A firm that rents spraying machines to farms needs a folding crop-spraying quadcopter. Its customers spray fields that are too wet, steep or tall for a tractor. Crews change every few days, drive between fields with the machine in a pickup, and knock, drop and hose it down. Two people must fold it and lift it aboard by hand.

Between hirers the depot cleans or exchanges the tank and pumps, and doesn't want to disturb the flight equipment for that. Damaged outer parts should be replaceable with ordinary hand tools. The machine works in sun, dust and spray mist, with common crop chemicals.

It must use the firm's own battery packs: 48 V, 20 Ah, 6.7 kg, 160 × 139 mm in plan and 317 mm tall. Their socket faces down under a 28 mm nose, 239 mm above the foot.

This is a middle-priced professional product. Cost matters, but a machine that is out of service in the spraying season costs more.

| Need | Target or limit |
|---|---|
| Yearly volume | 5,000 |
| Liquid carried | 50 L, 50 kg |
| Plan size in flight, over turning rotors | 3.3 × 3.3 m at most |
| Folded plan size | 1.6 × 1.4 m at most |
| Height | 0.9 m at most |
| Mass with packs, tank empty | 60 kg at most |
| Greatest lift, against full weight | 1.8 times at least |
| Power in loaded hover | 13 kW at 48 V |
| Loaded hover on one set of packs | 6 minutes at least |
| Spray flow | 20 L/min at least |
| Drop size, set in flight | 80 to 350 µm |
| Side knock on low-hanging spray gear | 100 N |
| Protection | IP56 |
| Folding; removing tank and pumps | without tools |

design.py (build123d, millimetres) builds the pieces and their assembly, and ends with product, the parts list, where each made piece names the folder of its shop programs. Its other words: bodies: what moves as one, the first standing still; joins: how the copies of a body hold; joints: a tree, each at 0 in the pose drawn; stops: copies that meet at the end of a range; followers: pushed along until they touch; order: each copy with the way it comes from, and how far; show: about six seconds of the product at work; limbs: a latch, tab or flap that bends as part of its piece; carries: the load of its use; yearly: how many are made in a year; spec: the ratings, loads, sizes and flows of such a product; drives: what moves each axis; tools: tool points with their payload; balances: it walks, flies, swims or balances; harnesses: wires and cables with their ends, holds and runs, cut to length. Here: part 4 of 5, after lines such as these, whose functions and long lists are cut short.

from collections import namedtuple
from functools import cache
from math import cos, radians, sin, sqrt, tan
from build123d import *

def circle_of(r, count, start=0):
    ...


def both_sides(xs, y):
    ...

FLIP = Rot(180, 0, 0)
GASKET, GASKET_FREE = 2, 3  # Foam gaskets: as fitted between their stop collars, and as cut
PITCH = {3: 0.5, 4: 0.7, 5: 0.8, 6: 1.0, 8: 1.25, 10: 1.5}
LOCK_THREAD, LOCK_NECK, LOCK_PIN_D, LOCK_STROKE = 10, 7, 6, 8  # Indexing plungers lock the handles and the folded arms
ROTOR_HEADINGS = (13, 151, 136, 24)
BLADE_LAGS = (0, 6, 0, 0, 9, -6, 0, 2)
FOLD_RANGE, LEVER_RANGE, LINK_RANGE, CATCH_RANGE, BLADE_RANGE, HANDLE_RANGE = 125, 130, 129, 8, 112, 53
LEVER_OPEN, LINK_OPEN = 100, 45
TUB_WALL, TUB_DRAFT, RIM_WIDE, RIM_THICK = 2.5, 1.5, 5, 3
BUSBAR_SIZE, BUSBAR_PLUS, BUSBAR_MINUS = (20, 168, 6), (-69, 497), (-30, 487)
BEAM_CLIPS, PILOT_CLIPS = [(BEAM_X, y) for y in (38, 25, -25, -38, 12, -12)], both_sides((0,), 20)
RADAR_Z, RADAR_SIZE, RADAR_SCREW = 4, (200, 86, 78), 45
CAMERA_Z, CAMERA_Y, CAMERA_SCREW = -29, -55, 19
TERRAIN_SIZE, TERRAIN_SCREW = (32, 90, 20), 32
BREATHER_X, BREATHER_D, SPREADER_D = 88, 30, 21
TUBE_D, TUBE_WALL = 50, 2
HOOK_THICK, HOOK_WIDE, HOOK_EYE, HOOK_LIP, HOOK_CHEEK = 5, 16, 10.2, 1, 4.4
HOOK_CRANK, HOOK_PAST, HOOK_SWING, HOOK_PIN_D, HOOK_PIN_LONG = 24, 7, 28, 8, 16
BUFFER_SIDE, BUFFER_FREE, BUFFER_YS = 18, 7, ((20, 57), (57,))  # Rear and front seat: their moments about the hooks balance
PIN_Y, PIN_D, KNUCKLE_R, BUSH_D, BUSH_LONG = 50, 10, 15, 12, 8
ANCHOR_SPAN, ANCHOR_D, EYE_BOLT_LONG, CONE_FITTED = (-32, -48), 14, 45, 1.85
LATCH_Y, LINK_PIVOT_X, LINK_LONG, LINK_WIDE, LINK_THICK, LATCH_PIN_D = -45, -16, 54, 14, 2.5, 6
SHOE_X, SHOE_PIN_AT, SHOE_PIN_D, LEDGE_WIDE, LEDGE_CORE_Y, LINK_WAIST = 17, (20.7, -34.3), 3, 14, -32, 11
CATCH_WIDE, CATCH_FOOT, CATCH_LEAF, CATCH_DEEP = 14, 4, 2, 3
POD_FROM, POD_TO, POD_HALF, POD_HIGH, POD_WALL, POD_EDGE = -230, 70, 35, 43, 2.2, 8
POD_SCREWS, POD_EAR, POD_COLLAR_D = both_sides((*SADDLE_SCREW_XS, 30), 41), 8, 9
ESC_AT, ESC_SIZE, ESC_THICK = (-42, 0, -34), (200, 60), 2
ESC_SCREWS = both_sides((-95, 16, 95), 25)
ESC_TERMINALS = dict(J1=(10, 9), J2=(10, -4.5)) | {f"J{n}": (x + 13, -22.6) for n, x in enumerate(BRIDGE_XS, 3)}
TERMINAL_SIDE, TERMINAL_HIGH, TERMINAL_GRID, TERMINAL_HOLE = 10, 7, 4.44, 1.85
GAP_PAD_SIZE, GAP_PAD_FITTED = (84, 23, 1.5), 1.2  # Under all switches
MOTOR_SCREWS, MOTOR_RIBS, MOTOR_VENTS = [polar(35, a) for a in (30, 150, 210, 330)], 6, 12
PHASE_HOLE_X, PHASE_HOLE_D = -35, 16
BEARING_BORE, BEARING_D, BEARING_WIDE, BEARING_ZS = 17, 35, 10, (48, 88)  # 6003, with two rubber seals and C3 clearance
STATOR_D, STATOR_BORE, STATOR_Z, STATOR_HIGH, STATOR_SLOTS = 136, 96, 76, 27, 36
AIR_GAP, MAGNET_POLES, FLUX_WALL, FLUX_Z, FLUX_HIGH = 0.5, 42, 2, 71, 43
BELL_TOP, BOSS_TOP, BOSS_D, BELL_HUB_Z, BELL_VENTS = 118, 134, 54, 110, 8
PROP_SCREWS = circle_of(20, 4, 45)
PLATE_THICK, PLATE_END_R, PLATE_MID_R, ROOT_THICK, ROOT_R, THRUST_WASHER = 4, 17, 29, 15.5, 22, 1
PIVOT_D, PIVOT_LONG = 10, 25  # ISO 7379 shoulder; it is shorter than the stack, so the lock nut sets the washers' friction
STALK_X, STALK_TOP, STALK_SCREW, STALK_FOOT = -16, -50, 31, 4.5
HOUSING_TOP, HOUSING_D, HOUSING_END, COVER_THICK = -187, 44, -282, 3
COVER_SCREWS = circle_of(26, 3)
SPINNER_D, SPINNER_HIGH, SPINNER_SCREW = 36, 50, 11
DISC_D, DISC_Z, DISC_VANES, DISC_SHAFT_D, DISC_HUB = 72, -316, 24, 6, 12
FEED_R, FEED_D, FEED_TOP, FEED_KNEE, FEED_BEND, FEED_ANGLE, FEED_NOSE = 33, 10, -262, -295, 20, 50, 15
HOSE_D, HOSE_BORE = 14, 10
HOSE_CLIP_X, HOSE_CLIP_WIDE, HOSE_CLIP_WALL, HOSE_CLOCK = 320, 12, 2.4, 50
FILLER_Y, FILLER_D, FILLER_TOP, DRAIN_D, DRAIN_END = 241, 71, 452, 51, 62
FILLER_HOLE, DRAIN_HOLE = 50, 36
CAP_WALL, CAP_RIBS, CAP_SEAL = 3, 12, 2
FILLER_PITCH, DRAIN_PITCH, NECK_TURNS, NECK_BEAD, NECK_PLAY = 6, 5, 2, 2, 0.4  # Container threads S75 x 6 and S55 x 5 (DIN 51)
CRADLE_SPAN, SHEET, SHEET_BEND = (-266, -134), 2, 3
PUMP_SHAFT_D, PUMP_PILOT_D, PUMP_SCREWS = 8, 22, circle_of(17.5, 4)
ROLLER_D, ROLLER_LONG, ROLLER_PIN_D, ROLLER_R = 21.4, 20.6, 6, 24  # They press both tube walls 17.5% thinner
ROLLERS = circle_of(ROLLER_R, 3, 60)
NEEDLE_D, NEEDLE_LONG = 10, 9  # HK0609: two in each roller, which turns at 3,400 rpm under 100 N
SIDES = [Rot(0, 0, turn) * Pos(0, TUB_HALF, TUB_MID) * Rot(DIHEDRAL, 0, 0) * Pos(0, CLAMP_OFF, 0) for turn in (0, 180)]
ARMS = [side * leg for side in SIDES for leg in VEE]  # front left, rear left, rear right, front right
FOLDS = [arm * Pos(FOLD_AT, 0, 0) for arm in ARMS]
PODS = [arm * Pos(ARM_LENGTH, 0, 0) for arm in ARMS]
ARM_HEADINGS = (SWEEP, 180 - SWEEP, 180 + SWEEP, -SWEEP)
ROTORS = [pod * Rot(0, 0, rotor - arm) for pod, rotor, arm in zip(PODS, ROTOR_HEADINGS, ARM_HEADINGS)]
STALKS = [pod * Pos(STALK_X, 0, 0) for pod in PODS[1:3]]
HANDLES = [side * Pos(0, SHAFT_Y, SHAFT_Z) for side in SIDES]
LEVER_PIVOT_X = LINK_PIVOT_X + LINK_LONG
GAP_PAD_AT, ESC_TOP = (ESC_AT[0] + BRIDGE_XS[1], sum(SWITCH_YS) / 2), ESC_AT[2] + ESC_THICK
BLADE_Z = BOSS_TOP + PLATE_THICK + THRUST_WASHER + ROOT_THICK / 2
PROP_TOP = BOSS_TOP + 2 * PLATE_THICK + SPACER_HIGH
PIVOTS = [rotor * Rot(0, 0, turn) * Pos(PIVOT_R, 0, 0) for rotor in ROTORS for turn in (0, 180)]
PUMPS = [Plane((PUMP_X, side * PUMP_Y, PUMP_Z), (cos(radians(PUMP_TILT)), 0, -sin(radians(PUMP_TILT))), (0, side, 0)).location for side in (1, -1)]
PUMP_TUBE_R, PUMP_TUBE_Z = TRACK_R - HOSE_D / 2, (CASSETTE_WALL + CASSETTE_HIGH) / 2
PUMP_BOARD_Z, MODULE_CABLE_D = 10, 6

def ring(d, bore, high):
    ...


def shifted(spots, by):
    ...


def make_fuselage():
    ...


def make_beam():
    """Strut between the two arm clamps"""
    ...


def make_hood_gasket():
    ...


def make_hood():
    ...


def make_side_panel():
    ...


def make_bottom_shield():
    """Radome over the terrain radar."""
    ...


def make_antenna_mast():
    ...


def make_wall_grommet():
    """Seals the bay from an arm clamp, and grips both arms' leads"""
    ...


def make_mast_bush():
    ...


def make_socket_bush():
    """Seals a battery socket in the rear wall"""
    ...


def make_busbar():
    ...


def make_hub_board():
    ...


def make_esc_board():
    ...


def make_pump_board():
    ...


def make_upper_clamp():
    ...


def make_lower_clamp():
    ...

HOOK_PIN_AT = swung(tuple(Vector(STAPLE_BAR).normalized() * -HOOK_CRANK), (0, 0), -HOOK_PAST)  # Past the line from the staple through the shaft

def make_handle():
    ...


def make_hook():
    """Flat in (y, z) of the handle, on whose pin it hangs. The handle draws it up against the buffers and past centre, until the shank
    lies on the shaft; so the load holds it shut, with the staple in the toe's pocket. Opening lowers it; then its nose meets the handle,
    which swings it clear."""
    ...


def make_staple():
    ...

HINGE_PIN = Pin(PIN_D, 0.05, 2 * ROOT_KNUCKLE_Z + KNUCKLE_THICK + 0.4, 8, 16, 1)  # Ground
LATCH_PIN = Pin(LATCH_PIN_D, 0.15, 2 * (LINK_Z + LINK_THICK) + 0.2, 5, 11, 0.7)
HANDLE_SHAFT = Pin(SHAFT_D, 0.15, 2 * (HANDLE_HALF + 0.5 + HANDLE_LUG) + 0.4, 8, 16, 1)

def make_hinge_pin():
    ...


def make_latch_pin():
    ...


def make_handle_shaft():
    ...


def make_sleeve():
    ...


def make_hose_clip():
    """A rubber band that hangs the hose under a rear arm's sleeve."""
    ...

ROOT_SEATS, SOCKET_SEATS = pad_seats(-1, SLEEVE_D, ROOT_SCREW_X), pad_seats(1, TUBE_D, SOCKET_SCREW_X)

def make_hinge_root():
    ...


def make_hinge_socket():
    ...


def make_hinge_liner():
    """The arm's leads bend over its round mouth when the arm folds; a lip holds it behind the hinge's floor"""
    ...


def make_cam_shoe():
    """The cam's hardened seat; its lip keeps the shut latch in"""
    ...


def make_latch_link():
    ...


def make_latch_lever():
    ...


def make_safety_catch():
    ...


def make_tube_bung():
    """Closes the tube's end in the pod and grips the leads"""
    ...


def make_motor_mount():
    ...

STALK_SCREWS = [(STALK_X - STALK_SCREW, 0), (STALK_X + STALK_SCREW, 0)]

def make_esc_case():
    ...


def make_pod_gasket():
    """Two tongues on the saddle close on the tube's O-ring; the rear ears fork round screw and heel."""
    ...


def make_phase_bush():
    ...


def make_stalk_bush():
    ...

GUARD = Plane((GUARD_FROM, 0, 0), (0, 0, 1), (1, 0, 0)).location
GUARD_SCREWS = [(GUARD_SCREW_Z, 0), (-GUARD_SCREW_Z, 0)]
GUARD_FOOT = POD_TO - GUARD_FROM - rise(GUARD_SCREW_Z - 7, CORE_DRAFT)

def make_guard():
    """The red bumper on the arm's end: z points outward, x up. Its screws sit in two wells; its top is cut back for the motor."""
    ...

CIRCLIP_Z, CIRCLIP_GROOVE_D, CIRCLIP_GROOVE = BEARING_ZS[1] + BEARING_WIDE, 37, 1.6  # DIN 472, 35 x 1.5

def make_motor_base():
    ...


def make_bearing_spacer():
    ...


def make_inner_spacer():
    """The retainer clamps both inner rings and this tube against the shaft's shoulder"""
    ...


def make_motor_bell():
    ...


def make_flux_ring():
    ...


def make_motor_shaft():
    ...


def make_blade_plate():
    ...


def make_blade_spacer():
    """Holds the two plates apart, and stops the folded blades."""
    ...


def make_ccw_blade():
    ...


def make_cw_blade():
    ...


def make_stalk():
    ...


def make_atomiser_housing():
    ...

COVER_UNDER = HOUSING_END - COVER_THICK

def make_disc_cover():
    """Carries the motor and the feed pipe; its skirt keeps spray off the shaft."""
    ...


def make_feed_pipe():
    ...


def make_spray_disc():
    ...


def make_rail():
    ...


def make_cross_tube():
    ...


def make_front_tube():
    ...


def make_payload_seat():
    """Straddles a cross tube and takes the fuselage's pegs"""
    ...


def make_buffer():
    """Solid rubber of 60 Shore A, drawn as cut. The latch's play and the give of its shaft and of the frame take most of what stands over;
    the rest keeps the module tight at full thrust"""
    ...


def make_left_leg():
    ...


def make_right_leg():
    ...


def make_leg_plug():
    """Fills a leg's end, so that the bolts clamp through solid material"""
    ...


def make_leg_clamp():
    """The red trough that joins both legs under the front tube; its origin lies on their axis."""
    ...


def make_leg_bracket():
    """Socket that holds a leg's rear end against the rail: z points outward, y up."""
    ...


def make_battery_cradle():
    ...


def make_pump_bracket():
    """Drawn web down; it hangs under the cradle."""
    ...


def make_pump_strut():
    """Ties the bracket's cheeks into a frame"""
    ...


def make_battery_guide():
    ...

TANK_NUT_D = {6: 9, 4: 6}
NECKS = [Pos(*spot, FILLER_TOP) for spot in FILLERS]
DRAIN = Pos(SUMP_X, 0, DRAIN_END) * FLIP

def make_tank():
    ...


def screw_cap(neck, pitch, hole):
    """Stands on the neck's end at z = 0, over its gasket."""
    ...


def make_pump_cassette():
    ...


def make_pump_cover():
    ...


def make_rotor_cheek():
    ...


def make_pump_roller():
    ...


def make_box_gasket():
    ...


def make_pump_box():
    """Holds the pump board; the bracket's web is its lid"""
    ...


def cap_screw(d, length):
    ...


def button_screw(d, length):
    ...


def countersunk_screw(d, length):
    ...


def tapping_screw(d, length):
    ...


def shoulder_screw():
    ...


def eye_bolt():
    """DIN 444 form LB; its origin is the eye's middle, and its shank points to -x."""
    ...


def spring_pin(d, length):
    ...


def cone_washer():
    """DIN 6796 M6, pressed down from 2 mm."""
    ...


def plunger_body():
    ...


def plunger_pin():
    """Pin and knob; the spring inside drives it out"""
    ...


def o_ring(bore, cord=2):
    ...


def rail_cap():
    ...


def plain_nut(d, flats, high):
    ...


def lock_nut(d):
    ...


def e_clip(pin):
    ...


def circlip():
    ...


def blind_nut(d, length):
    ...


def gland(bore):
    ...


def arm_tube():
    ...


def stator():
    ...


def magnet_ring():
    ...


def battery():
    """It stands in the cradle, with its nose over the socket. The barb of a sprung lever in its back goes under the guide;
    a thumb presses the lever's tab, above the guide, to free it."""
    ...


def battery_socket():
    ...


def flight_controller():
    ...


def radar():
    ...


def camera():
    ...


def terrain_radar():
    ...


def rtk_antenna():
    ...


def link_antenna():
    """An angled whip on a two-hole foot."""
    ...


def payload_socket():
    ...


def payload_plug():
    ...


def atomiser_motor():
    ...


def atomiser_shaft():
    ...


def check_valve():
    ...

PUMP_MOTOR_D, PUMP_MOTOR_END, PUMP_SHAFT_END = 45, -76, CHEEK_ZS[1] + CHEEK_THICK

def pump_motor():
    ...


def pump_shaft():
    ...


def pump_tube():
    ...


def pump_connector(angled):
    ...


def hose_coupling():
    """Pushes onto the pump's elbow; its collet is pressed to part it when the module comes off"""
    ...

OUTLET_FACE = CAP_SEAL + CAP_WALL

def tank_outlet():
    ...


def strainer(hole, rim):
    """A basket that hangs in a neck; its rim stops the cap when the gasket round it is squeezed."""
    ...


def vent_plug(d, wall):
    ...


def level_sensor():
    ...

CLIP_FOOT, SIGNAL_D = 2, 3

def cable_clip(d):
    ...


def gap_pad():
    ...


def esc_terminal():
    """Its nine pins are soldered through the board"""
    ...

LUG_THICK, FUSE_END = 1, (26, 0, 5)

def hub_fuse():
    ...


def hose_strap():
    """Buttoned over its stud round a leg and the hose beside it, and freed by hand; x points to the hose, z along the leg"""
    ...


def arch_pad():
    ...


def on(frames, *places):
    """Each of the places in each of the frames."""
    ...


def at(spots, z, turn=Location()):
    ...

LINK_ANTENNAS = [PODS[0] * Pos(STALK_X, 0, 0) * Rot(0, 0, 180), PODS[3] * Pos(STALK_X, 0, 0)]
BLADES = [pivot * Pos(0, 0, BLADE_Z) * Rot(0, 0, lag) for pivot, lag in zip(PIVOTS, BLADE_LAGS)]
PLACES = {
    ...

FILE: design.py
    "Pod gasket": on(PODS, Pos(0, 0, -GASKET_FREE / 2)),
    "Phase bush": on(PODS, Pos(PHASE_HOLE_X, 0, POD_HIGH - 5)),
    "Stalk bush": on(PODS, Pos(STALK_X, 0, POD_WALL - POD_HIGH) * FLIP),
    "Pod screw": on(PODS, *at(POD_SCREWS, -POD_EAR, FLIP)),
    "ESC board": on(PODS, Pos(ESC_AT)),
    "ESC screw": on(PODS, *at(shifted(ESC_SCREWS, ESC_AT), ESC_TOP)),
    "ESC terminal": on(PODS, *at(shifted(ESC_TERMINALS.values(), ESC_AT), ESC_TOP)),
    "Terminal screw": on(PODS, *at(shifted(ESC_TERMINALS.values(), ESC_AT), ESC_TOP + TERMINAL_HIGH + LUG_THICK)),
    "Gap pad": on(PODS, Pos(*GAP_PAD_AT, ESC_AT[2] - GAP_PAD_FITTED)),
    "Guard": on(PODS, GUARD),

    "Guard screw": on(on(PODS, GUARD), *at(GUARD_SCREWS, GUARD_FOOT + 3)),
    "Motor base": PODS,
    "Motor screw": on(PODS, *at(MOTOR_SCREWS, POD_HIGH - 5, FLIP)),
    "Stator": PODS,
    "Bearing outer ring": on(PODS, *[Pos(0, 0, z) for z in BEARING_ZS]),
    "Bearing inner ring": on(PODS, *[Pos(0, 0, z) for z in BEARING_ZS]),
    "Bearing spacer": on(PODS, Pos(0, 0, BEARING_ZS[0] + BEARING_WIDE)),
    "Inner spacer": on(PODS, Pos(0, 0, BEARING_ZS[0] + BEARING_WIDE)),
    "Circlip": on(PODS, Pos(0, 0, CIRCLIP_Z)),
    "Motor bell": ROTORS,
    "Flux ring": on(ROTORS, Pos(0, 0, FLUX_Z)),
    "Magnet ring": ROTORS,
    "Motor shaft": ROTORS,
    "Retainer": on(ROTORS, Pos(0, 0, BEARING_ZS[0] - 4)),
    "Retainer screw": on(ROTORS, Pos(0, 0, BEARING_ZS[0] - 4) * FLIP),
    "Blade plate": on(ROTORS, Pos(0, 0, BOSS_TOP), Pos(0, 0, PROP_TOP - PLATE_THICK)),
    "Blade spacer": on(ROTORS, Pos(0, 0, BOSS_TOP + PLATE_THICK)),
    "Propeller screw": on(ROTORS, *at(PROP_SCREWS, PROP_TOP)),
    "Blade bolt": on(PIVOTS, Pos(0, 0, PROP_TOP)),
    "Blade nut": on(PIVOTS, Pos(0, 0, BOSS_TOP) * FLIP),
    "Blade washer": on(PIVOTS, Pos(0, 0, BOSS_TOP + PLATE_THICK), Pos(0, 0, BLADE_Z + ROOT_THICK / 2)),
    "CCW blade": BLADES[0:2] + BLADES[4:6],
    "CW blade": BLADES[2:4] + BLADES[6:8],
    "Link antenna": on(LINK_ANTENNAS, Pos(0, 0, STALK_TOP)),
    "Foot screw": on(PODS, *at(STALK_SCREWS, STALK_TOP - STALK_FOOT, FLIP)),
    "Stalk": STALKS,
    "Atomiser housing": STALKS,
    "Disc cover": STALKS,
    "Disc cover screw": on(STALKS, *at(COVER_SCREWS, COVER_UNDER, FLIP)),
    "Atomiser motor": STALKS,
    "Atomiser shaft": STALKS,
    "Atomiser screw": on(STALKS, *at(circle_of(SPINNER_SCREW, 2, 90), COVER_UNDER, FLIP)),
    "Spray disc": STALKS,
    "Disc screw": on(STALKS, Pos(0, 0, DISC_Z) * FLIP),
    "Feed pipe": STALKS,
    "Check valve": on(STALKS, Pos(-FEED_R, 0, 0)),
}


def placed(name, piece):
    return [place * piece for place in PLACES[name]]


if __name__ == "__main__":
    assembly = Compound(children=[
        *placed("Rail", make_rail()),  # Rail
        *placed("Cross tube", make_cross_tube()),  # Cross tube
        *placed("Front tube", make_front_tube()),  # Front tube
        *placed("Rail cap", rail_cap()),  # Rail cap
        *placed("Staple", make_staple()),  # Staple
        *placed("Payload seat", make_payload_seat()),  # Payload seat
        *placed("Buffer", make_buffer()),  # Buffer
        *placed("Cable clip", cable_clip(MODULE_CABLE_D)),  # Cable clip
        *placed("Left leg", make_left_leg()),  # Left leg
        *placed("Right leg", make_right_leg()),  # Right leg
        *placed("Leg plug", make_leg_plug()),  # Leg plug
        *placed("Arch pad", arch_pad()),  # Arch pad
        *placed("Hose strap", hose_strap()),  # Hose strap
        *placed("Leg clamp", make_leg_clamp()),  # Leg clamp
        *placed("Leg bolt", button_screw(6, 60)),  # Leg bolt
        *placed("Leg nut", lock_nut(6)),  # Leg nut
        *placed("Leg bracket", make_leg_bracket()),  # Leg bracket
        *placed("Bracket bolt", button_screw(6, 60)),  # Bracket bolt
        *placed("Bracket nut", lock_nut(6)),  # Bracket nut
        *placed("Tank", make_tank()),  # Tank
        *placed("Tank nut", blind_nut(6, 16)),  # Tank nut
        *placed("Hanger screw", button_screw(6, 30)),  # Hanger screw
        *placed("Tank screw", button_screw(6, 35)),  # Tank screw
        *placed("Filler cap", screw_cap(FILLER_D, FILLER_PITCH, 12)),  # Filler cap
        *placed("Filler gasket", ring(FILLER_D + 5, 60, GASKET_FREE)),  # Filler gasket
        *placed("Vent plug", vent_plug(12, CAP_WALL)),  # Vent plug
        *placed("Filter cap", screw_cap(DRAIN_D, DRAIN_PITCH, 20.2)),  # Filter cap
        *placed("Strainer", strainer(DRAIN_HOLE, 41)),  # Strainer
        *placed("Filler sieve", strainer(FILLER_HOLE, 58)),  # Filler sieve
        *placed("Drain gasket", ring(DRAIN_D + 5, 42, GASKET_FREE)),  # Drain gasket
        *placed("Tank outlet", tank_outlet()),  # Tank outlet
        *placed("Outlet seal", o_ring(20)),  # Outlet seal
        *placed("Outlet nut", plain_nut(20, 24, 5)),  # Outlet nut
        *placed("Level sensor", level_sensor()),  # Level sensor
        *placed("Sensor seal", ring(12, TANK_NUT_D[4], 1.5)),  # Sensor seal
        *placed("Sensor nut", blind_nut(4, 12)),  # Sensor nut
        *placed("Sensor screw", button_screw(4, 16)),  # Sensor screw
        *placed("Battery cradle", make_battery_cradle()),  # Battery cradle
        *placed("Battery guide", make_battery_guide()),  # Battery guide
        *placed("Guide screw", tapping_screw(4.2, 13)),  # Guide screw
        *placed("Battery", battery()),  # Battery
        *placed("Pump bracket", make_pump_bracket()),  # Pump bracket
        *placed("Pump strut", make_pump_strut()),  # Pump strut
        *placed("Strut screw", cap_screw(5, 10)),  # Strut screw
        *placed("Pump box", make_pump_box()),  # Pump box
        *placed("Box gasket", make_box_gasket()),  # Box gasket
        *placed("Box bolt", button_screw(4, 16)),  # Box bolt
        *placed("Box nut", lock_nut(4)),  # Box nut
        *placed("Pump board", make_pump_board()),  # Pump board
        *placed("Pump board screw", tapping_screw(2.9, 9.5)),  # Pump board screw
        *placed("Gland", gland(MODULE_CABLE_D)),  # Gland
        *placed("Gland nut", plain_nut(12, 15, 4)),  # Gland nut
        *placed("Pump motor", pump_motor()),  # Pump motor
        *placed("Pump shaft", pump_shaft()),  # Pump shaft
        *placed("Pump cassette", make_pump_cassette()),  # Pump cassette
        *placed("Cassette screw", countersunk_screw(4, 12)),  # Cassette screw
        *placed("Rotor cheek", make_rotor_cheek()),  # Rotor cheek
        *placed("Roller pin", Solid.make_cylinder(ROLLER_PIN_D / 2, 28)),  # Roller pin
        *placed("Pump roller", make_pump_roller()),  # Pump roller
        *placed("Roller bearing", ring(NEEDLE_D + 0.04, ROLLER_PIN_D + 0.04, NEEDLE_LONG)),  # Roller bearing
        *placed("Cheek washer", ring(12, 4.3, 1)),  # Cheek washer
        *placed("Cheek screw", button_screw(4, 8)),  # Cheek screw
        *placed("Pump tube", pump_tube()),  # Pump tube
        *placed("Pump inlet", pump_connector(False)),  # Pump inlet
        *placed("Pump outlet", pump_connector(True)),  # Pump outlet
        *placed("Hose coupling", hose_coupling()),  # Hose coupling
        *placed("Pump cover", make_pump_cover()),  # Pump cover
        *placed("Pump cover screw", tapping_screw(2.9, 9.5)),  # Pump cover screw
        *placed("Fuselage", make_fuselage()),  # Fuselage
        *placed("Breather", vent_plug(BREATHER_D, TUB_WALL)),  # Breather
        *placed("Beam", make_beam()),  # Beam
        *placed("Lower clamp", make_lower_clamp()),  # Lower clamp
        *placed("Upper clamp", make_upper_clamp()),  # Upper clamp
        *placed("Beam bolt", cap_screw(8, 25)),  # Beam bolt
        *placed("Flange bolt", cap_screw(8, 25)),  # Flange bolt
        *placed("Flange nut", lock_nut(8)),  # Flange nut
        *placed("Clamp screw", cap_screw(6, 20)),  # Clamp screw
        *placed("Wall grommet", make_wall_grommet()),  # Wall grommet
        *placed("Handle", make_handle()),  # Handle
        *placed("Hook", make_hook()),  # Hook
        *placed("Hook pin", spring_pin(HOOK_PIN_D, HOOK_PIN_LONG)),  # Hook pin
        *placed("Handle shaft", make_handle_shaft()),  # Handle shaft
        *placed("Handle clip", e_clip(HANDLE_SHAFT)),  # Handle clip
        *placed("Handle washer", ring(18, 10.5, 0.75)),  # Handle washer
        *placed("Handle lock", plunger_body()),  # Handle lock
        *placed("Handle lock pin", plunger_pin()),  # Handle lock pin
        *placed("Side panel", make_side_panel()),  # Side panel
        *placed("Panel screw", button_screw(4, 16)),  # Panel screw
        *placed("Bottom shield", make_bottom_shield()),  # Bottom shield
        *placed("Shield screw", button_screw(4, 8)),  # Shield screw
        *placed("Terrain radar", terrain_radar()),  # Terrain radar
        *placed("Terrain screw", button_screw(3, 8)),  # Terrain screw
        *placed("Radar", radar()),  # Radar
        *placed("Radar screw", cap_screw(5, 10)),  # Radar screw
        *placed("Camera", camera()),  # Camera
        *placed("Camera screw", button_screw(3, 8)),  # Camera screw
        *placed("Payload socket", payload_socket()),  # Payload socket
        *placed("Socket nut", plain_nut(16, 19, 4)),  # Socket nut
        *placed("Payload plug", payload_plug()),  # Payload plug
        *placed("Battery socket", battery_socket()),  # Battery socket
        *placed("Socket bush", make_socket_bush()),  # Socket bush
        *placed("Socket screw", cap_screw(5, 16)),  # Socket screw
        *placed("Busbar", make_busbar()),  # Busbar
        *placed("Busbar screw", button_screw(6, 12)),  # Busbar screw
        *placed("Lug screw", cap_screw(5, 8)),  # Lug screw
        *placed("Hub fuse", hub_fuse()),  # Hub fuse
        *placed("Hub board", make_hub_board()),  # Hub board
        *placed("Hub screw", button_screw(3, 6)),  # Hub screw
        *placed("Flight controller", flight_controller()),  # Flight controller
        *placed("Controller screw", button_screw(3, 8)),  # Controller screw
        *placed("Lead clip", cable_clip(SIGNAL_D)),  # Lead clip
        *placed("Antenna mast", make_antenna_mast()),  # Antenna mast
        *placed("Mast screw", button_screw(4, 12)),  # Mast screw
        *placed("RTK antenna", rtk_antenna()),  # RTK antenna
        *placed("Antenna nut", plain_nut(12, 15, 4)),  # Antenna nut
        *placed("Hood gasket", make_hood_gasket()),  # Hood gasket
        *placed("Hood", make_hood()),  # Hood
        *placed("Hood screw", button_screw(4, 12)),  # Hood screw
        *placed("Mast bush", make_mast_bush()),  # Mast bush
        *placed("Sleeve", make_sleeve()),  # Sleeve
        *placed("Hose clip", make_hose_clip()),  # Hose clip
        *placed("Hinge root", make_hinge_root()),  # Hinge root
        *placed("Root screw", cap_screw(5, 8)),  # Root screw
        *placed("Eye bolt", eye_bolt()),  # Eye bolt
        *placed("Jam nut", plain_nut(6, 10, 3)),  # Jam nut
        *placed("Latch washer", cone_washer()),  # Latch washer
        *placed("Latch nut", lock_nut(6)),  # Latch nut
        *placed("Fold lock", plunger_body()),  # Fold lock
        *placed("Fold lock pin", plunger_pin()),  # Fold lock pin
        *placed("Hinge liner", make_hinge_liner()),  # Hinge liner
        *placed("Hinge socket", make_hinge_socket()),  # Hinge socket
        *placed("Hinge bush", ring(BUSH_D + 0.04, PIN_D, BUSH_LONG)),  # Hinge bush
        *placed("Cam shoe", make_cam_shoe()),  # Cam shoe
        *placed("Shoe pin", spring_pin(SHOE_PIN_D, LEDGE_WIDE)),  # Shoe pin
        *placed("Hinge pin", make_hinge_pin()),  # Hinge pin
        *placed("Hinge clip", e_clip(HINGE_PIN)),  # Hinge clip
        *placed("Latch link", make_latch_link()),  # Latch link
        *placed("Latch lever", make_latch_lever()),  # Latch lever
        *placed("Latch pin", make_latch_pin()),  # Latch pin
        *placed("Latch clip", e_clip(LATCH_PIN)),  # Latch clip
        *placed("Safety catch", make_safety_catch()),  # Safety catch
        *placed("Catch screw", cap_screw(5, 12)),  # Catch screw
        *placed("Tube screw", cap_screw(5, 8)),  # Tube screw
        *placed("Arm tube", arm_tube()),  # Arm tube
        *placed("Tube bung", make_tube_bung()),  # Tube bung
        *placed("Tube seal", o_ring(TUBE_D)),  # Tube seal
        *placed("Motor mount", make_motor_mount()),  # Motor mount
        *placed("ESC case", make_esc_case()),  # ESC case
        *placed("Pod gasket", make_pod_gasket()),  # Pod gasket
        *placed("Phase bush", make_phase_bush()),  # Phase bush
        *placed("Stalk bush", make_stalk_bush()),  # Stalk bush
        *placed("Pod screw", cap_screw(5, 16)),  # Pod screw
        *placed("ESC board", make_esc_board()),  # ESC board
        *placed("ESC screw", button_screw(3, 6)),  # ESC screw
        *placed("ESC terminal", esc_terminal()),  # ESC terminal
        *placed("Terminal screw", button_screw(5, 6)),  # Terminal screw
        *placed("Gap pad", gap_pad()),  # Gap pad
        *placed("Guard", make_guard()),  # Guard
        *placed("Guard screw", button_screw(4, 8)),  # Guard screw
        *placed("Motor base", make_motor_base()),  # Motor base
        *placed("Motor screw", cap_screw(6, 16)),  # Motor screw
        *placed("Stator", stator()),  # Stator
        *placed("Bearing outer ring", ring(BEARING_D, 22.9, BEARING_WIDE)),  # Bearing outer ring
        *placed("Bearing inner ring", ring(22.8, BEARING_BORE, BEARING_WIDE)),  # Bearing inner ring
        *placed("Bearing spacer", make_bearing_spacer()),  # Bearing spacer
        *placed("Inner spacer", make_inner_spacer()),  # Inner spacer
        *placed("Circlip", circlip()),  # Circlip
        *placed("Motor bell", make_motor_bell()),  # Motor bell
        *placed("Flux ring", make_flux_ring()),  # Flux ring
        *placed("Magnet ring", magnet_ring()),  # Magnet ring
        *placed("Motor shaft", make_motor_shaft()),  # Motor shaft
        *placed("Retainer", ring(21, 8.4, 4)),  # Retainer
        *placed("Retainer screw", button_screw(8, 16)),  # Retainer screw
        *placed("Blade plate", make_blade_plate()),  # Blade plate
        *placed("Blade spacer", make_blade_spacer()),  # Blade spacer
        *placed("Propeller screw", cap_screw(5, 35)),  # Propeller screw
        *placed("Blade bolt", shoulder_screw()),  # Blade bolt
        *placed("Blade nut", lock_nut(8)),  # Blade nut
        *placed("Blade washer", ring(2 * ROOT_R - 4, PIVOT_D + 0.2, THRUST_WASHER)),  # Blade washer
        *placed("CCW blade", make_ccw_blade()),  # CCW blade
        *placed("CW blade", make_cw_blade()),  # CW blade
        *placed("Link antenna", link_antenna()),  # Link antenna
        *placed("Foot screw", button_screw(4, 10)),  # Foot screw
        *placed("Stalk", make_stalk()),  # Stalk
        *placed("Atomiser housing", make_atomiser_housing()),  # Atomiser housing
        *placed("Disc cover", make_disc_cover()),  # Disc cover
        *placed("Disc cover screw", tapping_screw(2.9, 9.5)),  # Disc cover screw
        *placed("Atomiser motor", atomiser_motor()),  # Atomiser motor
        *placed("Atomiser shaft", atomiser_shaft()),  # Atomiser shaft
        *placed("Atomiser screw", button_screw(3, 8)),  # Atomiser screw
        *placed("Spray disc", make_spray_disc()),  # Spray disc
        *placed("Disc screw", button_screw(3, 10)),  # Disc screw
        *placed("Feed pipe", make_feed_pipe()),  # Feed pipe
        *placed("Check valve", check_valve()),  # Check valve
    ])


# ======================================================================== Pieces
RED = "#d8343a plastic"  # All plastics that the sun reaches are stabilised grades
DIE_CAST, EXTRUDED = ("aluminium A380", "#303336 paint"), ("aluminium 6061-T6", "black paint")
PLATE, SHEET_ALLOY = ("aluminium 6061-T6", "#26282b anodised"), ("aluminium 5052-H32", "black paint")
NYLON = ("PA6-GF30", "black plastic")
CARBON_NYLON = ("PA6-CF30", "black plastic")
COVER, RUBBER = ("PC-ABS", "black plastic"), ("rubber EPDM", "black rubber")
STAINLESS, BOARD = ("stainless steel 304", "stainless steel"), ("FR4", "green")
HARD_STAINLESS = ("stainless steel 420", "blackened steel")  # Hardened to 48 HRC
PIN_STEEL = ("bolt steel 23MnB4", "zinc steel")  # Hardened to class 10.9
FOAM = ("foam", "black rubber")  # Closed-cell EPDM
PLUNGER = "sprung indexing plunger M10, pin 6 x 8, stainless"
ROTOR_DRIVE = "frameless brushless outrunner motor 136 x 27, 48 V 4 kW"
PUMP_DRIVE = "brushless gear motor 48 V 90 W, 5:1, 1050 rpm, with Hall sensors and driver"
DISC_DRIVE = "sealed brushless motor 48 V 130 W, 16000 rpm, with driver and sealed Deutsch socket"


def made(name, stuff):
    return {"folder": name.lower().replace(" ", "_"), "material": stuff[0], "finish": stuff[1]}


def fastener(name):
    """Class A2-70. Screws that go into tapped metal carry a locking and sealing patch"""
    return {"bought": name, "finish": "stainless steel"}


def unit(name, grams, finish="black plastic", threads=None, **more):
    return {"bought": name, "grams": grams, "finish": finish, **({"threads": threads} if threads else {}), **more}


def tapped(d, spots, start, end, pitch=None, male=False):
    return [{"male": male, "d": d, "pitch": pitch or PITCH[d], "from": [*spot, start], "to": [*spot, end]} for spot in spots]


def studs(d, start, end, pitch=None, spots=((0, 0),)):
    return tapped(d, spots, start, end, pitch, True)


MADE = {
    "Rail": EXTRUDED,
    "Cross tube": EXTRUDED,
    "Front tube": EXTRUDED,
    "Staple": EXTRUDED,
    "Payload seat": NYLON,
    "Buffer": RUBBER,
    "Left leg": EXTRUDED,
    "Right leg": EXTRUDED,
    "Leg plug": ("PA6", "black plastic"),
    "Leg clamp": ("PA6-GF30", RED),
    "Leg bracket": NYLON,
    "Tank": ("HDPE", "white plastic"),
    "Battery cradle": SHEET_ALLOY,
    "Battery guide": NYLON,
    "Pump bracket": SHEET_ALLOY,
    "Pump strut": PLATE,
    "Pump box": COVER,
    "Box gasket": FOAM,
    "Pump board": BOARD,
    "Pump cassette": NYLON,
    "Rotor cheek": PLATE,
    "Pump roller": PLATE,
    "Pump cover": NYLON,
    "Fuselage": DIE_CAST,
    "Beam": PLATE,
    "Lower clamp": DIE_CAST,
    "Upper clamp": DIE_CAST,
    "Wall grommet": RUBBER,
    "Handle": NYLON,
    "Hook": STAINLESS,
    "Handle shaft": PIN_STEEL,
    "Side panel": COVER,
    "Bottom shield": COVER,
    "Socket bush": RUBBER,
    "Busbar": ("copper", "tin"),
    "Hub board": BOARD,
    "Antenna mast": NYLON,
    "Hood gasket": FOAM,
    "Hood": ("PC-ABS", RED),
    "Mast bush": RUBBER,
    "Sleeve": PLATE,
    "Hose clip": RUBBER,
    "Hinge root": DIE_CAST,
    "Hinge socket": DIE_CAST,
    "Hinge pin": PIN_STEEL,
    "Latch link": STAINLESS,
    "Latch lever": HARD_STAINLESS,
    "Cam shoe": HARD_STAINLESS,
    "Hinge liner": RUBBER,
    "Latch pin": PIN_STEEL,
    "Safety catch": ("acetal (POM)", RED),
    "Tube bung": RUBBER,
    "Motor mount": DIE_CAST,
    "ESC case": DIE_CAST,
    "Pod gasket": FOAM,
    "Phase bush": RUBBER,
    "Stalk bush": RUBBER,
    "ESC board": BOARD,
    "Guard": ("PC-ABS", RED),
    "Motor base": DIE_CAST,
    "Bearing spacer": ("aluminium 6061-T6", "aluminium"),
    "Inner spacer": ("aluminium 6061-T6", "aluminium"),
    "Motor bell": DIE_CAST,
    "Flux ring": ("mild steel S235", "black paint"),
    "Motor shaft": ("stainless steel 420", "stainless steel"),
    "Blade plate": PLATE,
    "Blade spacer": DIE_CAST,
    "CCW blade": CARBON_NYLON,
    "CW blade": CARBON_NYLON,
    "Stalk": NYLON,
    "Atomiser housing": NYLON,
    "Disc cover": NYLON,
    "Spray disc": ("acetal (POM)", "black plastic"),
    "Feed pipe": STAINLESS,
}
PIECES = {name: made(name, stuff) for name, stuff in MADE.items()} | {
    "Rail cap": unit("ribbed insert for square tube 20 x 20", 2, material="TPE"),
    "Cable clip": unit("self-adhesive cable clip 6 mm", 1),
    "Arch pad": unit("EPDM tube sleeve 38 x 28", 60, "black rubber", material="rubber EPDM"),
    "Hose strap": unit("reusable EPDM strap 12 x 2 with stud", 4, "black rubber", material="rubber EPDM"),
    "Leg bolt": fastener("ISO7380 M6x60"),
    "Leg nut": fastener("ISO7040 M6"),
    "Bracket bolt": fastener("ISO7380 M6x60"),
    "Bracket nut": fastener("ISO7040 M6"),
    "Tank nut": unit("sealed blind rivet nut M6", 5, "stainless steel", tapped(6, [(0, 0)], 1, -14.5)),
    "Hanger screw": fastener("ISO7380 M6x30"),
    "Tank screw": fastener("ISO7380 M6x35"),
    "Filler cap": unit("container closure S75 x 6 with 12 mm port", 36, "light grey plastic", material="PP"),
    "Filter cap": unit("container closure S55 x 5 with 20 mm port", 22, material="PP"),
    "Filler gasket": unit("closed-cell FKM foam gasket 75 x 60 x 3", 2, "black rubber", material="foam"),
    "Filler sieve": unit("filler sieve 50 mm, 30 mesh", 12, "blue plastic"),
    "Vent plug": unit("snap-in umbrella air valve 12 mm, 30 L/min inward", 2),
    "Strainer": unit("suction strainer, 50 mesh", 10, "blue plastic"),
    "Drain gasket": unit("closed-cell FKM foam gasket 55 x 42 x 3", 1, "black rubber", material="foam"),
    "Tank outlet": unit("swivelling bulkhead Y-piece M20x1.5 with two 10 mm barbs and union nuts", 20, threads=studs(20, OUTLET_FACE, -5, 1.5)),
    "Outlet seal": {"bought": "ORING 20x2", "material": "rubber FKM"},
    "Outlet nut": unit("panel nut M20x1.5", 5, "nickel", tapped(20, [(0, 0)], 0, 5, 1.5)),
    "Level sensor": unit("contactless capacitive level sensor 260 mm, 12 V 0.2 W, output 0 to 3 V, with M8 socket", 65),
    "Sensor seal": unit("FKM sealing washer 12 x 6 x 1.5", 0.3, "black rubber", material="rubber FKM"),
    "Sensor nut": unit("sealed blind rivet nut M4", 2, "stainless steel", tapped(4, [(0, 0)], 1, -10.5)),
    "Sensor screw": fastener("ISO7380 M4x16"),
    "Guide screw": fastener("TAPPING 4.2x13"),
    "Battery": unit("lithium battery pack 13S 48 V 20 Ah in a hard case, with thumb latch, switch, fuse, protection, reverse-current stop, "
                    "2 A precharge, thermistor and CAN", 6700, "#9a9da0 plastic"),
    "Strut screw": fastener("ISO4762 M5x10"),
    "Box bolt": fastener("ISO7380 M4x16"),
    "Box nut": fastener("ISO10511 M4"),
    "Pump board screw": fastener("TAPPING 2.9x9.5"),
    "Gland": {"bought": "GLAND M12", "finish": "black plastic"},
    "Gland nut": unit("panel nut M12x1.5", 3, "nickel", tapped(12, [(0, 0)], 0, 4, 1.5)),
    "Pump motor": unit(PUMP_DRIVE, 400, "dark grey paint", tapped(4, PUMP_SCREWS, -SHEET, -SHEET - 9)),
    "Pump shaft": unit(PUMP_DRIVE, 20, "steel", tapped(4, [(0, 0)], PUMP_SHAFT_END, PUMP_SHAFT_END - 9)),
    "Cassette screw": fastener("ISO10642 M4x12"),
    "Roller pin": unit("hardened and ground dowel pin ISO 8734 6 x 28", 6, "steel"),
    "Roller bearing": unit("drawn-cup needle bearing HK0609, 6 x 10 x 9, greased", 2.5, "steel"),
    "Cheek washer": unit("large washer ISO 7093 M4", 1, "stainless steel"),
    "Cheek screw": fastener("ISO7380 M4x8"),
    "Pump tube": unit("peristaltic tube 14 x 10", 16, "#e6d9a8 plastic", material="TPE", tube=HOSE_D),
    "Pump inlet": unit("straight hose connector 10 mm with collar and union nut", 6),
    "Pump outlet": unit("elbow connector with collar, barb to 10 mm stem", 4),
    "Hose coupling": unit("push-fit quick coupling 10 mm, with union nut", 9),
    "Pump cover screw": fastener("TAPPING 2.9x9.5"),
    "Breather": unit("snap-in membrane vent 30 mm with lip seal", 6),
    "Beam bolt": fastener("ISO4762 M8x25"),
    "Flange bolt": fastener("ISO4762 M8x25"),
    "Flange nut": fastener("ISO7040 M8"),
    "Clamp screw": fastener("ISO4762 M6x20"),
    "Hook pin": unit("slotted pin ISO 8752 8 x 16", 4, "stainless steel"),
    "Handle lock": unit(PLUNGER, 9, "stainless steel", studs(LOCK_THREAD, 0, -LOCK_NECK)),
    "Handle lock pin": unit(PLUNGER, 6),
    "Handle clip": fastener("DIN6799 8"),
    "Handle washer": unit("wave spring washer 10.5 x 18, 60 N", 1, "stainless steel", material="stainless spring steel 301", flexible=True),
    "Panel screw": fastener("ISO7380 M4x16"),
    "Shield screw": fastener("ISO7380 M4x8"),
    "Terrain radar": unit("terrain radar sensor 12 V 2 W, CAN, with face seal", 80, threads=tapped(3, both_sides((0,), TERRAIN_SCREW), 0, 8)),
    "Terrain screw": fastener("ISO7380 M3x8"),
    "Radar": unit("obstacle radar sensor 80 m, 12 V 8 W, CAN, with face seal", 480, "#34383c plastic", tapped(5, circle_of(RADAR_SCREW, 2), 0, 10)),
    "Radar screw": fastener("ISO4762 M5x10"),
    "Camera": unit("pilot camera 12 V 2 W, with face seal", 45, threads=tapped(3, circle_of(CAMERA_SCREW, 2), 0, 8)),
    "Camera screw": fastener("ISO7380 M3x8"),
    "Payload socket": unit("M12 panel socket, 4 pins, 63 V 12 A, with O-ring and leads", 18, "nickel", studs(16, 0, -11, 1.5) + studs(12, 3, 13, 1)),
    "Socket nut": unit("panel nut M16x1.5", 4, "nickel", tapped(16, [(0, 0)], 0, 4, 1.5)),
    "Payload plug": unit("M12 angled plug, 4 pins, 63 V 12 A", 20, threads=tapped(12, [(0, 0)], 4, 13, 1)),
    "Battery socket": unit("shrouded floating battery socket 60 V 300 A, 450 A for 10 s, with two M6 terminals, and data pins on a lead", 150,
                           threads=[thread for x, z in (BUSBAR_PLUS, BUSBAR_MINUS) for thread in tapped(6, [(x, 0)], z, z - 7.5)]),
    "Socket screw": fastener("ISO4762 M5x16"),
    "Busbar screw": fastener("ISO7380 M6x12"),
    "Lug screw": fastener("ISO4762 M5x8"),
    "Hub fuse": unit("bolt-on fuse 58 V 10 A with lead", 6),
    "Hub screw": fastener("ISO7380 M3x6"),
    "Flight controller": unit("flight controller 12 V 10 W with damped IMU, barometer, RTK receiver, radio and three isolated CAN ports",
                              190, "dark grey paint"),
    "Controller screw": fastener("ISO7380 M3x8"),
    "Lead clip": unit("self-adhesive cable clip 3 mm", 0.4),
    "Mast screw": fastener("ISO7380 M4x12"),
    "RTK antenna": unit("RTK helix antenna with lead", 30, threads=studs(12, 0, -10, 1.5)),
    "Antenna nut": unit("panel nut M12x1.5", 3, "nickel", tapped(12, [(0, 0)], 0, 4, 1.5)),
    "Hood screw": fastener("ISO7380 M4x12"),
    "Root screw": fastener("ISO4762 M5x8"),
    "Eye bolt": unit("eye bolt DIN 444 LB M6 x 45, A2-70", 14, "stainless steel",
                     [{"male": True, "d": 6, "pitch": 1, "from": [-8, 0, 0], "to": [-EYE_BOLT_LONG, 0, 0]}]),
    "Jam nut": fastener("ISO4035 M6"),
    "Latch nut": fastener("ISO7040 M6"),
    "Latch washer": unit("conical spring washer DIN 6796 M6", 1.4, "stainless steel"),
    "Fold lock": unit(PLUNGER, 9, "stainless steel", studs(LOCK_THREAD, 0, -LOCK_NECK)),
    "Fold lock pin": unit(PLUNGER, 6),
    "Shoe pin": unit("slotted pin ISO 8752 3 x 14", 0.5, "stainless steel"),
    "Hinge bush": unit("wrapped plain bush 10 x 12 x 8", 2, "bronze"),
    "Hinge clip": fastener("DIN6799 8"),
    "Latch clip": fastener("DIN6799 5"),
    "Catch screw": fastener("ISO4762 M5x12"),
    "Tube screw": fastener("ISO4762 M5x8"),
    "Arm tube": unit("roll-wrapped carbon fibre tube 50 x 46, cut and drilled", 178, "#25272a plastic"),
    "Tube seal": {"bought": "ORING 50x2", "material": "rubber EPDM"},
    "Pod screw": fastener("ISO4762 M5x16"),
    "ESC screw": fastener("ISO7380 M3x6"),
    "ESC terminal": unit("solder-in screw terminal M5, tinned brass, 85 A without end", 5, "tin", tapped(5, [(0, 0)], TERMINAL_HIGH, 0.5),
                         material="brass C360"),
    "Terminal screw": fastener("ISO7380 M5x6"),
    "Gap pad": unit("insulating thermal gap pad 84 x 23 x 1.5, 6 W/mK", 9, "grey rubber", material="silicone"),
    "Guard screw": fastener("ISO7380 M4x8"),
    "Motor screw": fastener("ISO4762 M6x16"),
    "Stator": unit(ROTOR_DRIVE, 1050, "copper"),
    "Bearing outer ring": {"bought": "BEARING 6003"},
    "Bearing inner ring": {"bought": "BEARING 6003"},
    "Circlip": unit("circlip DIN 472 35 x 1.5", 4, "blackened steel"),
    "Magnet ring": unit(ROTOR_DRIVE, 200, "nickel"),
    "Retainer": unit("heavy washer DIN 7349 M8", 9, "stainless steel"),
    "Retainer screw": fastener("ISO7380 M8x16"),
    "Propeller screw": fastener("ISO4762 M5x35"),
    "Blade bolt": unit("shoulder screw ISO 7379 10 x 25, M8", 29, "stainless steel", studs(8, -PIVOT_LONG, -PIVOT_LONG - 13)),
    "Blade nut": fastener("ISO7040 M8"),
    "Blade washer": unit("PTFE thrust washer 40 x 10.2 x 1", 2, "white plastic", material="PTFE"),
    "Link antenna": unit("angled 2.4 GHz antenna with flange and lead", 22),
    "Foot screw": fastener("ISO7380 M4x10"),
    "Disc cover screw": fastener("TAPPING 2.9x9.5"),
    "Atomiser motor": unit(DISC_DRIVE, 170, "dark grey paint", tapped(3, circle_of(SPINNER_SCREW, 2, 90), HOUSING_END, HOUSING_END + 7)),
    "Atomiser shaft": unit(DISC_DRIVE, 12, "stainless steel", tapped(3, [(0, 0)], DISC_Z + 4, DISC_Z + 12)),
    "Atomiser screw": fastener("ISO7380 M3x8"),
    "Disc screw": fastener("ISO7380 M3x10"),
    "Check valve": unit("anti-drip diaphragm valve, push-in 10 mm to barb with union nut", 15),
}


# ======================================================================== Bodies, joints and drives
CORNERS, HANDS = ("front left", "rear left", "rear right", "front right"), ("left", "right")
REAR = (1, 2)
UP, DOWN, OUT, BACK, LEFT, RIGHT = (0, 0, 1), (0, 0, -1), (1, 0, 0), (-1, 0, 0), (0, 1, 0), (0, -1, 0)


def point(frame, *xyz):
    return [round(v, 3) for v in (frame * Pos(*xyz)).position]


def way(frame, direction, length=1):
    return [round(length * v, 6) for v in ((frame * Pos(*direction)).position - frame.position).normalized()]


def every(*names):
    return share(0, 1, *names)


def share(k, of, *names):
    """The copies that belong to the k-th of so many like groups."""
    return [f"{name}-{n + 1}" for name in names for n in range(k * len(PLACES[name]) // of, (k + 1) * len(PLACES[name]) // of)]


def blades_of(k):
    return share(k // 2, 2, "CW blade" if k % 2 else "CCW blade")


def hinge(name, base, moves, frame, spot=(0, 0, 0), axis=UP, **more):
    return {"name": name, "type": "hinge", "on": base, "moves": moves, "at": point(frame, *spot), "axis": way(frame, axis), **more}


def plunger(name, piece, k):
    return hinge(name, "frame", name, PLACES[piece][k], range=[0, LOCK_STROKE], holds_by=[f"{piece}-{k + 1}", f"{piece} pin-{k + 1}"]) | {"type": "slide"}


def parked(k, turns=0):
    """Rotor k stands across its arm, with both blades folded inward along it."""
    across = (90 + ARM_HEADINGS[k] - ROTOR_HEADINGS[k]) % 360 - 360 * (k % 2)
    blades = {f"{CORNERS[k]} blade {j + 1}": fold - BLADE_LAGS[2 * k + j] for j, fold in enumerate((88, -88))}
    return {f"{CORNERS[k]} rotor": across + 360 * turns * (-1) ** k} | blades


BODIES, JOINTS, STOPS, FOLLOWERS, LIMBS, DRIVES = {"frame": []}, [], [], [], [], []
JOINS = [[tube, rail, "weld"] for tube in every("Cross tube", "Front tube") for rail in every("Rail")]
JOINS += [[nut, "Tank-1", "crimp"] for nut in every("Tank nut", "Sensor nut")]  # Each is pulled into a bulb behind the wall
JOINS += [["Breather-1", "Fuselage-1", "snap"], ["Cable clip-1", "Cross tube-1", "glue"]]
JOINS += [[cap, f"Rail-{k % 2 + 1}", "press"] for k, cap in enumerate(every("Rail cap"))]
JOINS += [[buffer, f"Payload seat-{1 if k < 2 * len(BUFFER_YS[0]) else 2}", "glue"] for k, buffer in enumerate(every("Buffer"))]
JOINS += [["Hood gasket-1", "Fuselage-1", "glue"], ["Box gasket-1", "Pump box-1", "glue"]]  # Self-adhesive
JOINS += [[clip, "Beam-1" if k < len(BEAM_CLIPS) else "Flight controller-1", "glue"] for k, clip in enumerate(every("Lead clip"))]

for k, corner in enumerate(CORNERS):
    n, fold, pod = k + 1, FOLDS[k], PODS[k]
    arm, link, lever, catch, lock, rotor = (f"{corner} {part}" for part in ("arm", "link", "lever", "catch", "fold lock", "rotor"))
    latch_pins, latch_clips = share(k, 4, "Latch pin"), share(k, 4, "Latch clip")
    BODIES[arm] = share(k, 4, "Hinge socket", "Hinge bush", "Safety catch", "Catch screw", "Tube screw", "Arm tube", "Tube bung", "Motor mount", "ESC case",
                        "Pod gasket", "Pod screw", "ESC board", "ESC screw", "ESC terminal", "Terminal screw", "Gap pad", "Guard", "Guard screw",
                        "Motor base", "Motor screw", "Stator", "Bearing outer ring", "Bearing spacer", "Circlip", "Foot screw", "Phase bush",
                         "Stalk bush", "Tube seal")
    BODIES[arm] += [*share(k, 4, "Cam shoe", "Shoe pin"), f"Hinge liner-{2 * n}"]
    BODIES[lock] = [f"Fold lock pin-{n}"]
    BODIES[link] = share(k, 4, "Latch link") + latch_pins + latch_clips
    BODIES[lever] = [f"Latch lever-{n}"]
    BODIES[rotor] = share(k, 4, "Motor bell", "Flux ring", "Magnet ring", "Motor shaft", "Bearing inner ring", "Inner spacer", "Retainer",
                          "Retainer screw", "Blade plate", "Blade spacer", "Propeller screw", "Blade bolt", "Blade nut", "Blade washer")
    unlatched = {catch: CATCH_RANGE, lever: LEVER_OPEN}
    JOINTS += [
        hinge(f"{corner} fold", "frame", arm, fold, (0, PIN_Y, 0), range=[0, FOLD_RANGE],
              after=parked(k) | parked(n % 4) | unlatched | {link: LINK_OPEN, lock: LOCK_STROKE},
              holds_by=[f"Latch lever-{n}", f"Cam shoe-{n}"]),  # Latched when spread; folded, it stands between its stop and the lock's pin
        plunger(lock, "Fold lock", k),
        hinge(link, "frame", link, fold, (LINK_PIVOT_X, LATCH_Y, 0), DOWN, range=[0, LINK_RANGE], after=unlatched,
              holds_by="hand"),  # Free only while open; shut, the cam's seat holds it
        hinge(lever, link, lever, fold, (LEVER_PIVOT_X, LATCH_Y, 0), DOWN, range=[0, LEVER_RANGE], after={catch: CATCH_RANGE},
              holds_by="hand"),  # Free only while open; shut, it stands past centre behind its catch
        hinge(rotor, arm, rotor, pod, (0, 0, STATOR_Z)),
    ]
    STOPS += [{"joint": f"{corner} fold", "at": angle, "between": [f"Hinge socket-{n}", f"Hinge root-{n}"]} for angle in (0, FOLD_RANGE)]
    STOPS.append({"joint": link, "at": 0, "between": [f"Latch link-{2 * n}", f"Hinge socket-{n}"]})
    LIMBS.append({"name": catch, "of": f"Safety catch-{n}", "box": [[-10, -70, -30], [10, -12, 20]],
                  "at": point(fold * SOCKET_SEATS[0], 0, -12, CATCH_FOOT - CATCH_LEAF / 2), "axis": way(fold * SOCKET_SEATS[0], BACK),
                  "range": [0, CATCH_RANGE]})
    # Loaded hover takes 250 N and 16 N m at 1,670 rpm; 2,400 rpm gives 520 N and takes 33 N m
    DRIVES.append({"joint": rotor, "by": [f"Stator-{n}", f"Magnet ring-{n}"], "rated": 18, "peak": 34, "speed": 2400 * 6})
    JOINS += [[f"{a}-{n}", f"{b}-{n}", how] for a, b, how in (
        ("Sleeve", "Hinge root", "glue"), ("Arm tube", "Hinge socket", "glue"), ("Tube bung", "Arm tube", "press"),
        ("Stator", "Motor base", "glue"), ("Circlip", "Motor base", "snap"), ("Flux ring", "Motor bell", "glue"), ("Magnet ring", "Flux ring", "glue"),
        ("Motor shaft", "Motor bell", "glue"), ("Phase bush", "Motor mount", "press"), ("Stalk bush", "ESC case", "press"),
        ("Shoe pin", "Hinge socket", "press"), ("Retainer screw", "Motor shaft", "glue"))]  # The last is thread-locking compound, and can be undone
    JOINS += [[copy, f"{seat}-{n}", "press"] for piece, seat in (("Hinge bush", "Hinge socket"), ("Bearing outer ring", "Motor base"))
              for copy in share(k, 4, piece)]
    JOINS += [[liner, f"Hinge {half}-{n}", "press"] for liner, half in zip(share(k, 4, "Hinge liner"), ("root", "socket"))]
    JOINS.append([f"Gap pad-{n}", f"ESC case-{n}", "glue"])  # Self-adhesive
    JOINS += [[terminal, f"ESC board-{n}", "solder"] for terminal in share(k, 4, "ESC terminal")]
    for j, copy in enumerate(blades_of(k)):
        name, lag = f"{corner} blade {j + 1}", BLADE_LAGS[2 * k + j]
        BODIES[name] = [copy]
        JOINTS.append(hinge(name, rotor, name, PIVOTS[2 * k + j], (0, 0, BLADE_Z), range=[-BLADE_RANGE - lag, BLADE_RANGE - lag],
                            holds_by=[share(2 * k + j, 8, "Blade washer")[0], copy]))

for k, hand in enumerate(HANDS):
    n = k + 1
    pump, spinner, handle, hook, lock = (f"{hand} {part}" for part in ("pump", "disc", "payload latch", "hook", "handle lock"))
    BODIES[f"front {hand} arm"] += [f"Link antenna-{n}"]
    BODIES[f"rear {hand} arm"] += share(k, 2, "Stalk", "Atomiser housing", "Disc cover", "Disc cover screw", "Atomiser motor", "Atomiser screw",
                                        "Feed pipe", "Check valve")
    BODIES[spinner] = share(k, 2, "Atomiser shaft", "Spray disc", "Disc screw")
    BODIES[pump] = share(k, 2, "Pump shaft", "Rotor cheek", "Roller pin", "Cheek washer", "Cheek screw")
    BODIES[handle], BODIES[hook], BODIES[lock] = [f"Handle-{n}"], share(k, 2, "Hook", "Hook pin"), [f"Handle lock pin-{n}"]
    BODIES[f"{hand} cap"] = share(k, 2, "Filler cap", "Filler gasket", "Vent plug")
    JOINTS.append(hinge(f"{hand} cap", "frame", f"{hand} cap", NECKS[k], range=[0, 1440], holds_by=[f"Filler gasket-{n}", "Tank-1"])
                  | {"type": "screw", "pitch": FILLER_PITCH, "comes_out": True})
    JOINTS += [hinge(spinner, f"rear {hand} arm", spinner, STALKS[k], (0, 0, HOUSING_END)), hinge(pump, "frame", pump, PUMPS[k]),
               hinge(handle, "frame", handle, HANDLES[k], axis=OUT, range=[0, HANDLE_RANGE], after={lock: LOCK_STROKE},
                     holds_by=[f"Handle lock pin-{n}", f"Handle-{n}"]),
               hinge(hook, handle, hook, HANDLES[k], (0, *HOOK_PIN_AT), OUT, range=[-HOOK_SWING, 0], holds_by="load"),  # It hangs free; the staple leads it
               plunger(lock, "Handle lock", k)]
    for j, (roller, spot) in enumerate(zip(share(k, 2, "Pump roller"), ROLLERS)):
        name, needles = f"{pump} roller {j + 1}", share(3 * k + j, 6, "Roller bearing")
        BODIES[name] = [roller, *needles]
        JOINTS.append(hinge(name, pump, name, PUMPS[k], (*spot, PUMP_TUBE_Z)))
        JOINS += [[needle, roller, "press"] for needle in needles]
    # The lock holds the handle shut for flight, and open while the platform is lifted by it
    STOPS.append({"joint": handle, "at": 0, "between": [f"Hook-{n}", f"Staple-{n}"]})
    FOLLOWERS.append({"joint": hook, "between": [f"Hook-{n}", f"Staple-{n}", f"Handle shaft-{n}"], "pushed": True})
    # A pump moves 10.8 mL a turn, 11 L/min at most. A disc throws 70 micron drops at full speed, and slows to 400 micron at full flow
    DRIVES += [{"joint": spinner, "by": [f"Atomiser motor-{n}", f"Atomiser shaft-{n}"], "rated": 0.065, "peak": 0.2, "speed": 16000 * 6},
               {"joint": pump, "by": [f"Pump motor-{n}", f"Pump shaft-{n}"], "rated": 0.65, "peak": 2, "speed": 1050 * 6}]
    JOINS += [[f"{a}-{n}", f"{b}-{n}", how] for a, b, how in (
        ("Staple", "Rail", "weld"), ("Stalk", "Atomiser housing", "glue"), ("Feed pipe", "Disc cover", "glue"), ("Hook pin", "Hook", "press"),
        ("Vent plug", "Filler cap", "snap"), ("Filler gasket", "Filler cap", "press"),
        ("Pump inlet", "Pump tube", "press"), ("Pump outlet", "Pump tube", "press"),
        ("Cheek screw", "Pump shaft", "glue"), ("Disc screw", "Atomiser shaft", "glue"))]  # The last two are thread-locking compound
    JOINS += [[copy, f"{hand.title()} leg-1", "glue"] for copy in share(k, 2, "Arch pad", "Leg plug")]
    JOINS += [[f"Hose clip-{n}", f"Sleeve-{n + 1}", "press"], [f"Mast bush-{n}", "Hood-1", "press"],
              [f"Hose strap-{n}", f"{hand.title()} leg-1", "press"],
              [f"Wall grommet-{n}", "Fuselage-1", "press"], [f"Socket bush-{n}", "Fuselage-1", "press"],
              [f"Check valve-{n}", f"Feed pipe-{n}", "press"],
              [f"Hose coupling-{n}", f"Pump outlet-{n}", "press"],  # These two are push-in collets with their own O-rings
              [f"Battery-{n}", "Battery guide-1", "snap"]]  # The pack's thumb latch; freed, the pack lifts out


# ======================================================================== Order of assembly
def put(copies, direction=None, travel=60, frame=Location(), **more):
    return {"put": [copies] if isinstance(copies, str) else copies, **({"from": way(frame, direction), "travel": travel} if direction else {}), **more}


def group(name, steps, direction, travel, frame=Location()):
    return [{"group": name, "steps": steps}, put("@" + name, direction, travel, frame)]


def driven(copies, travel=40, direction=UP):
    """Screws, nuts, pins and clips go in along their own axes; those that point alike, in one step."""
    steps = {}
    for copy in copies:
        name, number = copy.rsplit("-", 1)
        steps.setdefault((name, *way(PLACES[name][int(number) - 1], direction)), []).append(copy)
    return [put(alike, key[1:], travel) for key, alike in steps.items()]


def pump_steps(k):
    def these(*names):
        return share(k, 2, *names)
    frame, cheeks = PUMPS[k], these("Rotor cheek")
    rotor = [put(cheeks[0]), *driven(these("Roller pin"))]
    for j, roller in enumerate(these("Pump roller")):
        lower, upper = share(3 * k + j, 6, "Roller bearing")
        rotor += group(f"{HANDS[k]} roller {j + 1}", [put(roller), put(lower, DOWN, 20, frame), put(upper, UP, 20, frame)], UP, 40, frame)
    rotor.append(put(cheeks[1], UP, 20, frame))
    tube = [put(these("Pump tube")), put(these("Pump inlet", "Pump outlet"), OUT, 30, frame)]
    return [put(these("Pump motor", "Pump shaft"), path=[way(frame, DOWN, 5), [0, 0, -90]]),
            put(these("Pump cassette"), UP, 50, frame), *driven(these("Cassette screw")),
            *group(f"{HANDS[k]} pump rotor", rotor, UP, 50, frame), *driven(these("Cheek washer", "Cheek screw")),
            *group(f"{HANDS[k]} pump tube", tube, UP, 50, frame), *driven(these("Pump cover", "Pump cover screw", "Hose coupling"))]


def module_steps():
    # The filter cap unscrews like the fillers, round its swivelling outlet; it has no joint
    outlet = [put("Filter cap-1"), *driven(every("Outlet seal", "Tank outlet", "Outlet nut", "Drain gasket"))]
    tank = [put("Tank-1"), *driven(every("Tank nut", "Sensor seal", "Sensor nut", "Level sensor", "Sensor screw")),
            put("Strainer-1", DOWN, 70), put(every("Filler sieve"), UP, 70),
            {"group": "outlet", "steps": outlet}, put("@outlet", DOWN, 25, lead=DRAIN_PITCH, at=point(DRAIN))]
    for k, hand in enumerate(HANDS):
        cap = [put(f"Filler cap-{k + 1}"), *driven(share(k, 2, "Vent plug", "Filler gasket"))]
        tank += [{"group": f"{hand} cap", "steps": cap}, put(f"@{hand} cap", UP, 25, lead=FILLER_PITCH, at=point(NECKS[k]))]
    box = [put("Pump box-1"), *driven(every("Gland", "Gland nut", "Pump board", "Pump board screw", "Box gasket"), 60)]
    pumps = [put("Pump bracket-1"), put("Pump strut-1", DOWN, 70), *driven(every("Strut screw")),
             {"group": "pump box", "steps": box}, put("@pump box", path=[[0, 0, -3], [-120, 0, 0]]),
             put("Battery cradle-1", UP), *driven(every("Box bolt", "Box nut"), 20), *pump_steps(0), *pump_steps(1)]
    steps = [put("Rail-1"), put(every("Cross tube", "Front tube"), RIGHT), put("Rail-2", RIGHT), *driven(every("Staple", "Rail cap", "Payload seat")),
             *group("tank", tank, DOWN, 80), *driven(every("Tank screw", "Hanger screw", "Buffer", "Cable clip")), *group("pumps", pumps, BACK, 250)]
    for k, (side, leg_tube) in enumerate(zip((LEFT, RIGHT), every("Left leg", "Right leg"))):
        front, rear = share(k, 2, "Leg plug")
        parts = [put(leg_tube), put(f"Arch pad-{k + 1}", along=leg_tube), put(f"Hose strap-{k + 1}", along=leg_tube),
                 *driven([front], 100, DOWN), *driven([rear], 100)]
        steps += group(f"{HANDS[k]} leg", parts, side, 320)
    return steps + [put("Leg clamp-1", path=[[0, 0, -14], [80, 0, 0]]), *driven(every("Leg bolt", "Leg bracket", "Bracket bolt"), 70),
                    put(every("Leg nut"), path=[[0, 0, -26], [60, 0, 0]]), *driven(every("Bracket nut"), 12),
                    *driven(every("Battery guide", "Guide screw"))]


def side_steps(k):
    def these(*names):
        return share(k, 2, *names)
    side = SIDES[k]
    steps = [put(these("Lower clamp"))]
    for arm in (2 * k, 2 * k + 1):
        root = [put(f"Sleeve-{arm + 1}"), put(f"Hinge root-{arm + 1}", OUT, 70, ARMS[arm]), *driven(share(arm, 4, "Root screw")),
                put(f"Hinge liner-{2 * arm + 1}", OUT, 30, ARMS[arm]), put(share(arm, 4, "Fold lock", "Fold lock pin"), UP, 30, ARMS[arm])]
        anchor = [put(f"Eye bolt-{arm + 1}"), put(f"Jam nut-{arm + 1}", BACK, 40, ARMS[arm])]
        root += [*group(f"{CORNERS[arm]} anchor", anchor, OUT, 70, ARMS[arm]),
                 *[put(washer, BACK, 20, ARMS[arm]) for washer in share(arm, 4, "Latch washer")], *driven(share(arm, 4, "Latch nut"), 20)]
        root += [put(these("Hose clip"), BACK, HOSE_CLIP_X, ARMS[arm])] * (arm in REAR)
        steps += group(f"{CORNERS[arm]} root", root, UP, 80, side)
    steps += driven(these("Upper clamp", "Clamp screw"), 70)
    return [*group(f"{HANDS[k]} shoulder", steps, LEFT, 40, side), *driven(these("Beam bolt"), 150), *driven(these("Flange bolt"), 26)]


def handle_steps(k):
    def these(*names):
        return share(k, 2, *names)
    side = SIDES[k]
    return [{"group": f"{HANDS[k]} handle", "steps": [put(these("Handle")), put(these("Hook"), RIGHT, 40, side), *driven(these("Hook pin"), 20)]},
            put(f"@{HANDS[k]} handle", path=[way(side, DOWN, HOOK_LIP + 1), way(side, LEFT, 110)]),
            put(these("Handle washer"), UP, 30, side), *driven(these("Handle shaft"), 165), *driven(these("Handle clip"), 20, BACK),
            put(these("Handle lock", "Handle lock pin"), BACK, 30, side)]


def platform_steps():
    steps = [put("Fuselage-1"), *driven(every("Breather", "Camera", "Camera screw", "Radar", "Radar screw", "Terrain radar", "Terrain screw",
                                              "Bottom shield", "Shield screw",
                                              "Side panel", "Panel screw", "Payload socket", "Socket nut")),
             *driven(every("Wall grommet", "Socket bush"), 20, DOWN),
             put(every("Flange nut"), UP, 150), put(every("Battery socket"), BACK, 90),
             *driven(every("Socket screw", "Busbar", "Busbar screw", "Hub fuse", "Lug screw", "Beam"), 120), *side_steps(0), *side_steps(1),
             *driven(every("Hub board", "Hub screw", "Flight controller", "Controller screw"), 120),
             put(every("Lead clip")[:len(BEAM_CLIPS)], path=[[0, 0, -2], [20, 0, 0], [0, 0, 80]]), put(every("Lead clip")[len(BEAM_CLIPS):], UP, 80)]
    for k, hand in enumerate(HANDS):
        mast = [put(f"Antenna mast-{k + 1}"), *driven(share(k, 2, "RTK antenna", "Antenna nut"), 90)]
        steps += group(f"{hand} mast", mast, UP, 40)
    return steps + driven(every("Mast screw"))


def atomiser_steps(k):
    def these(*names):
        return share(k, 2, *names)
    frame = STALKS[k]
    head = [put(these("Disc cover")), put(these("Feed pipe"), DOWN, 60, frame), put(these("Atomiser motor", "Atomiser shaft"), UP, 60, frame),
            *driven(these("Atomiser screw"), 90)]
    return [put(these("Atomiser housing"), DOWN, 40, frame), *group(f"rear {HANDS[k]} atomiser", head, DOWN, 70, frame),
            *driven(these("Disc cover screw", "Check valve"), 30), put(these("Spray disc"), DOWN, 30, frame), *driven(these("Disc screw"))]
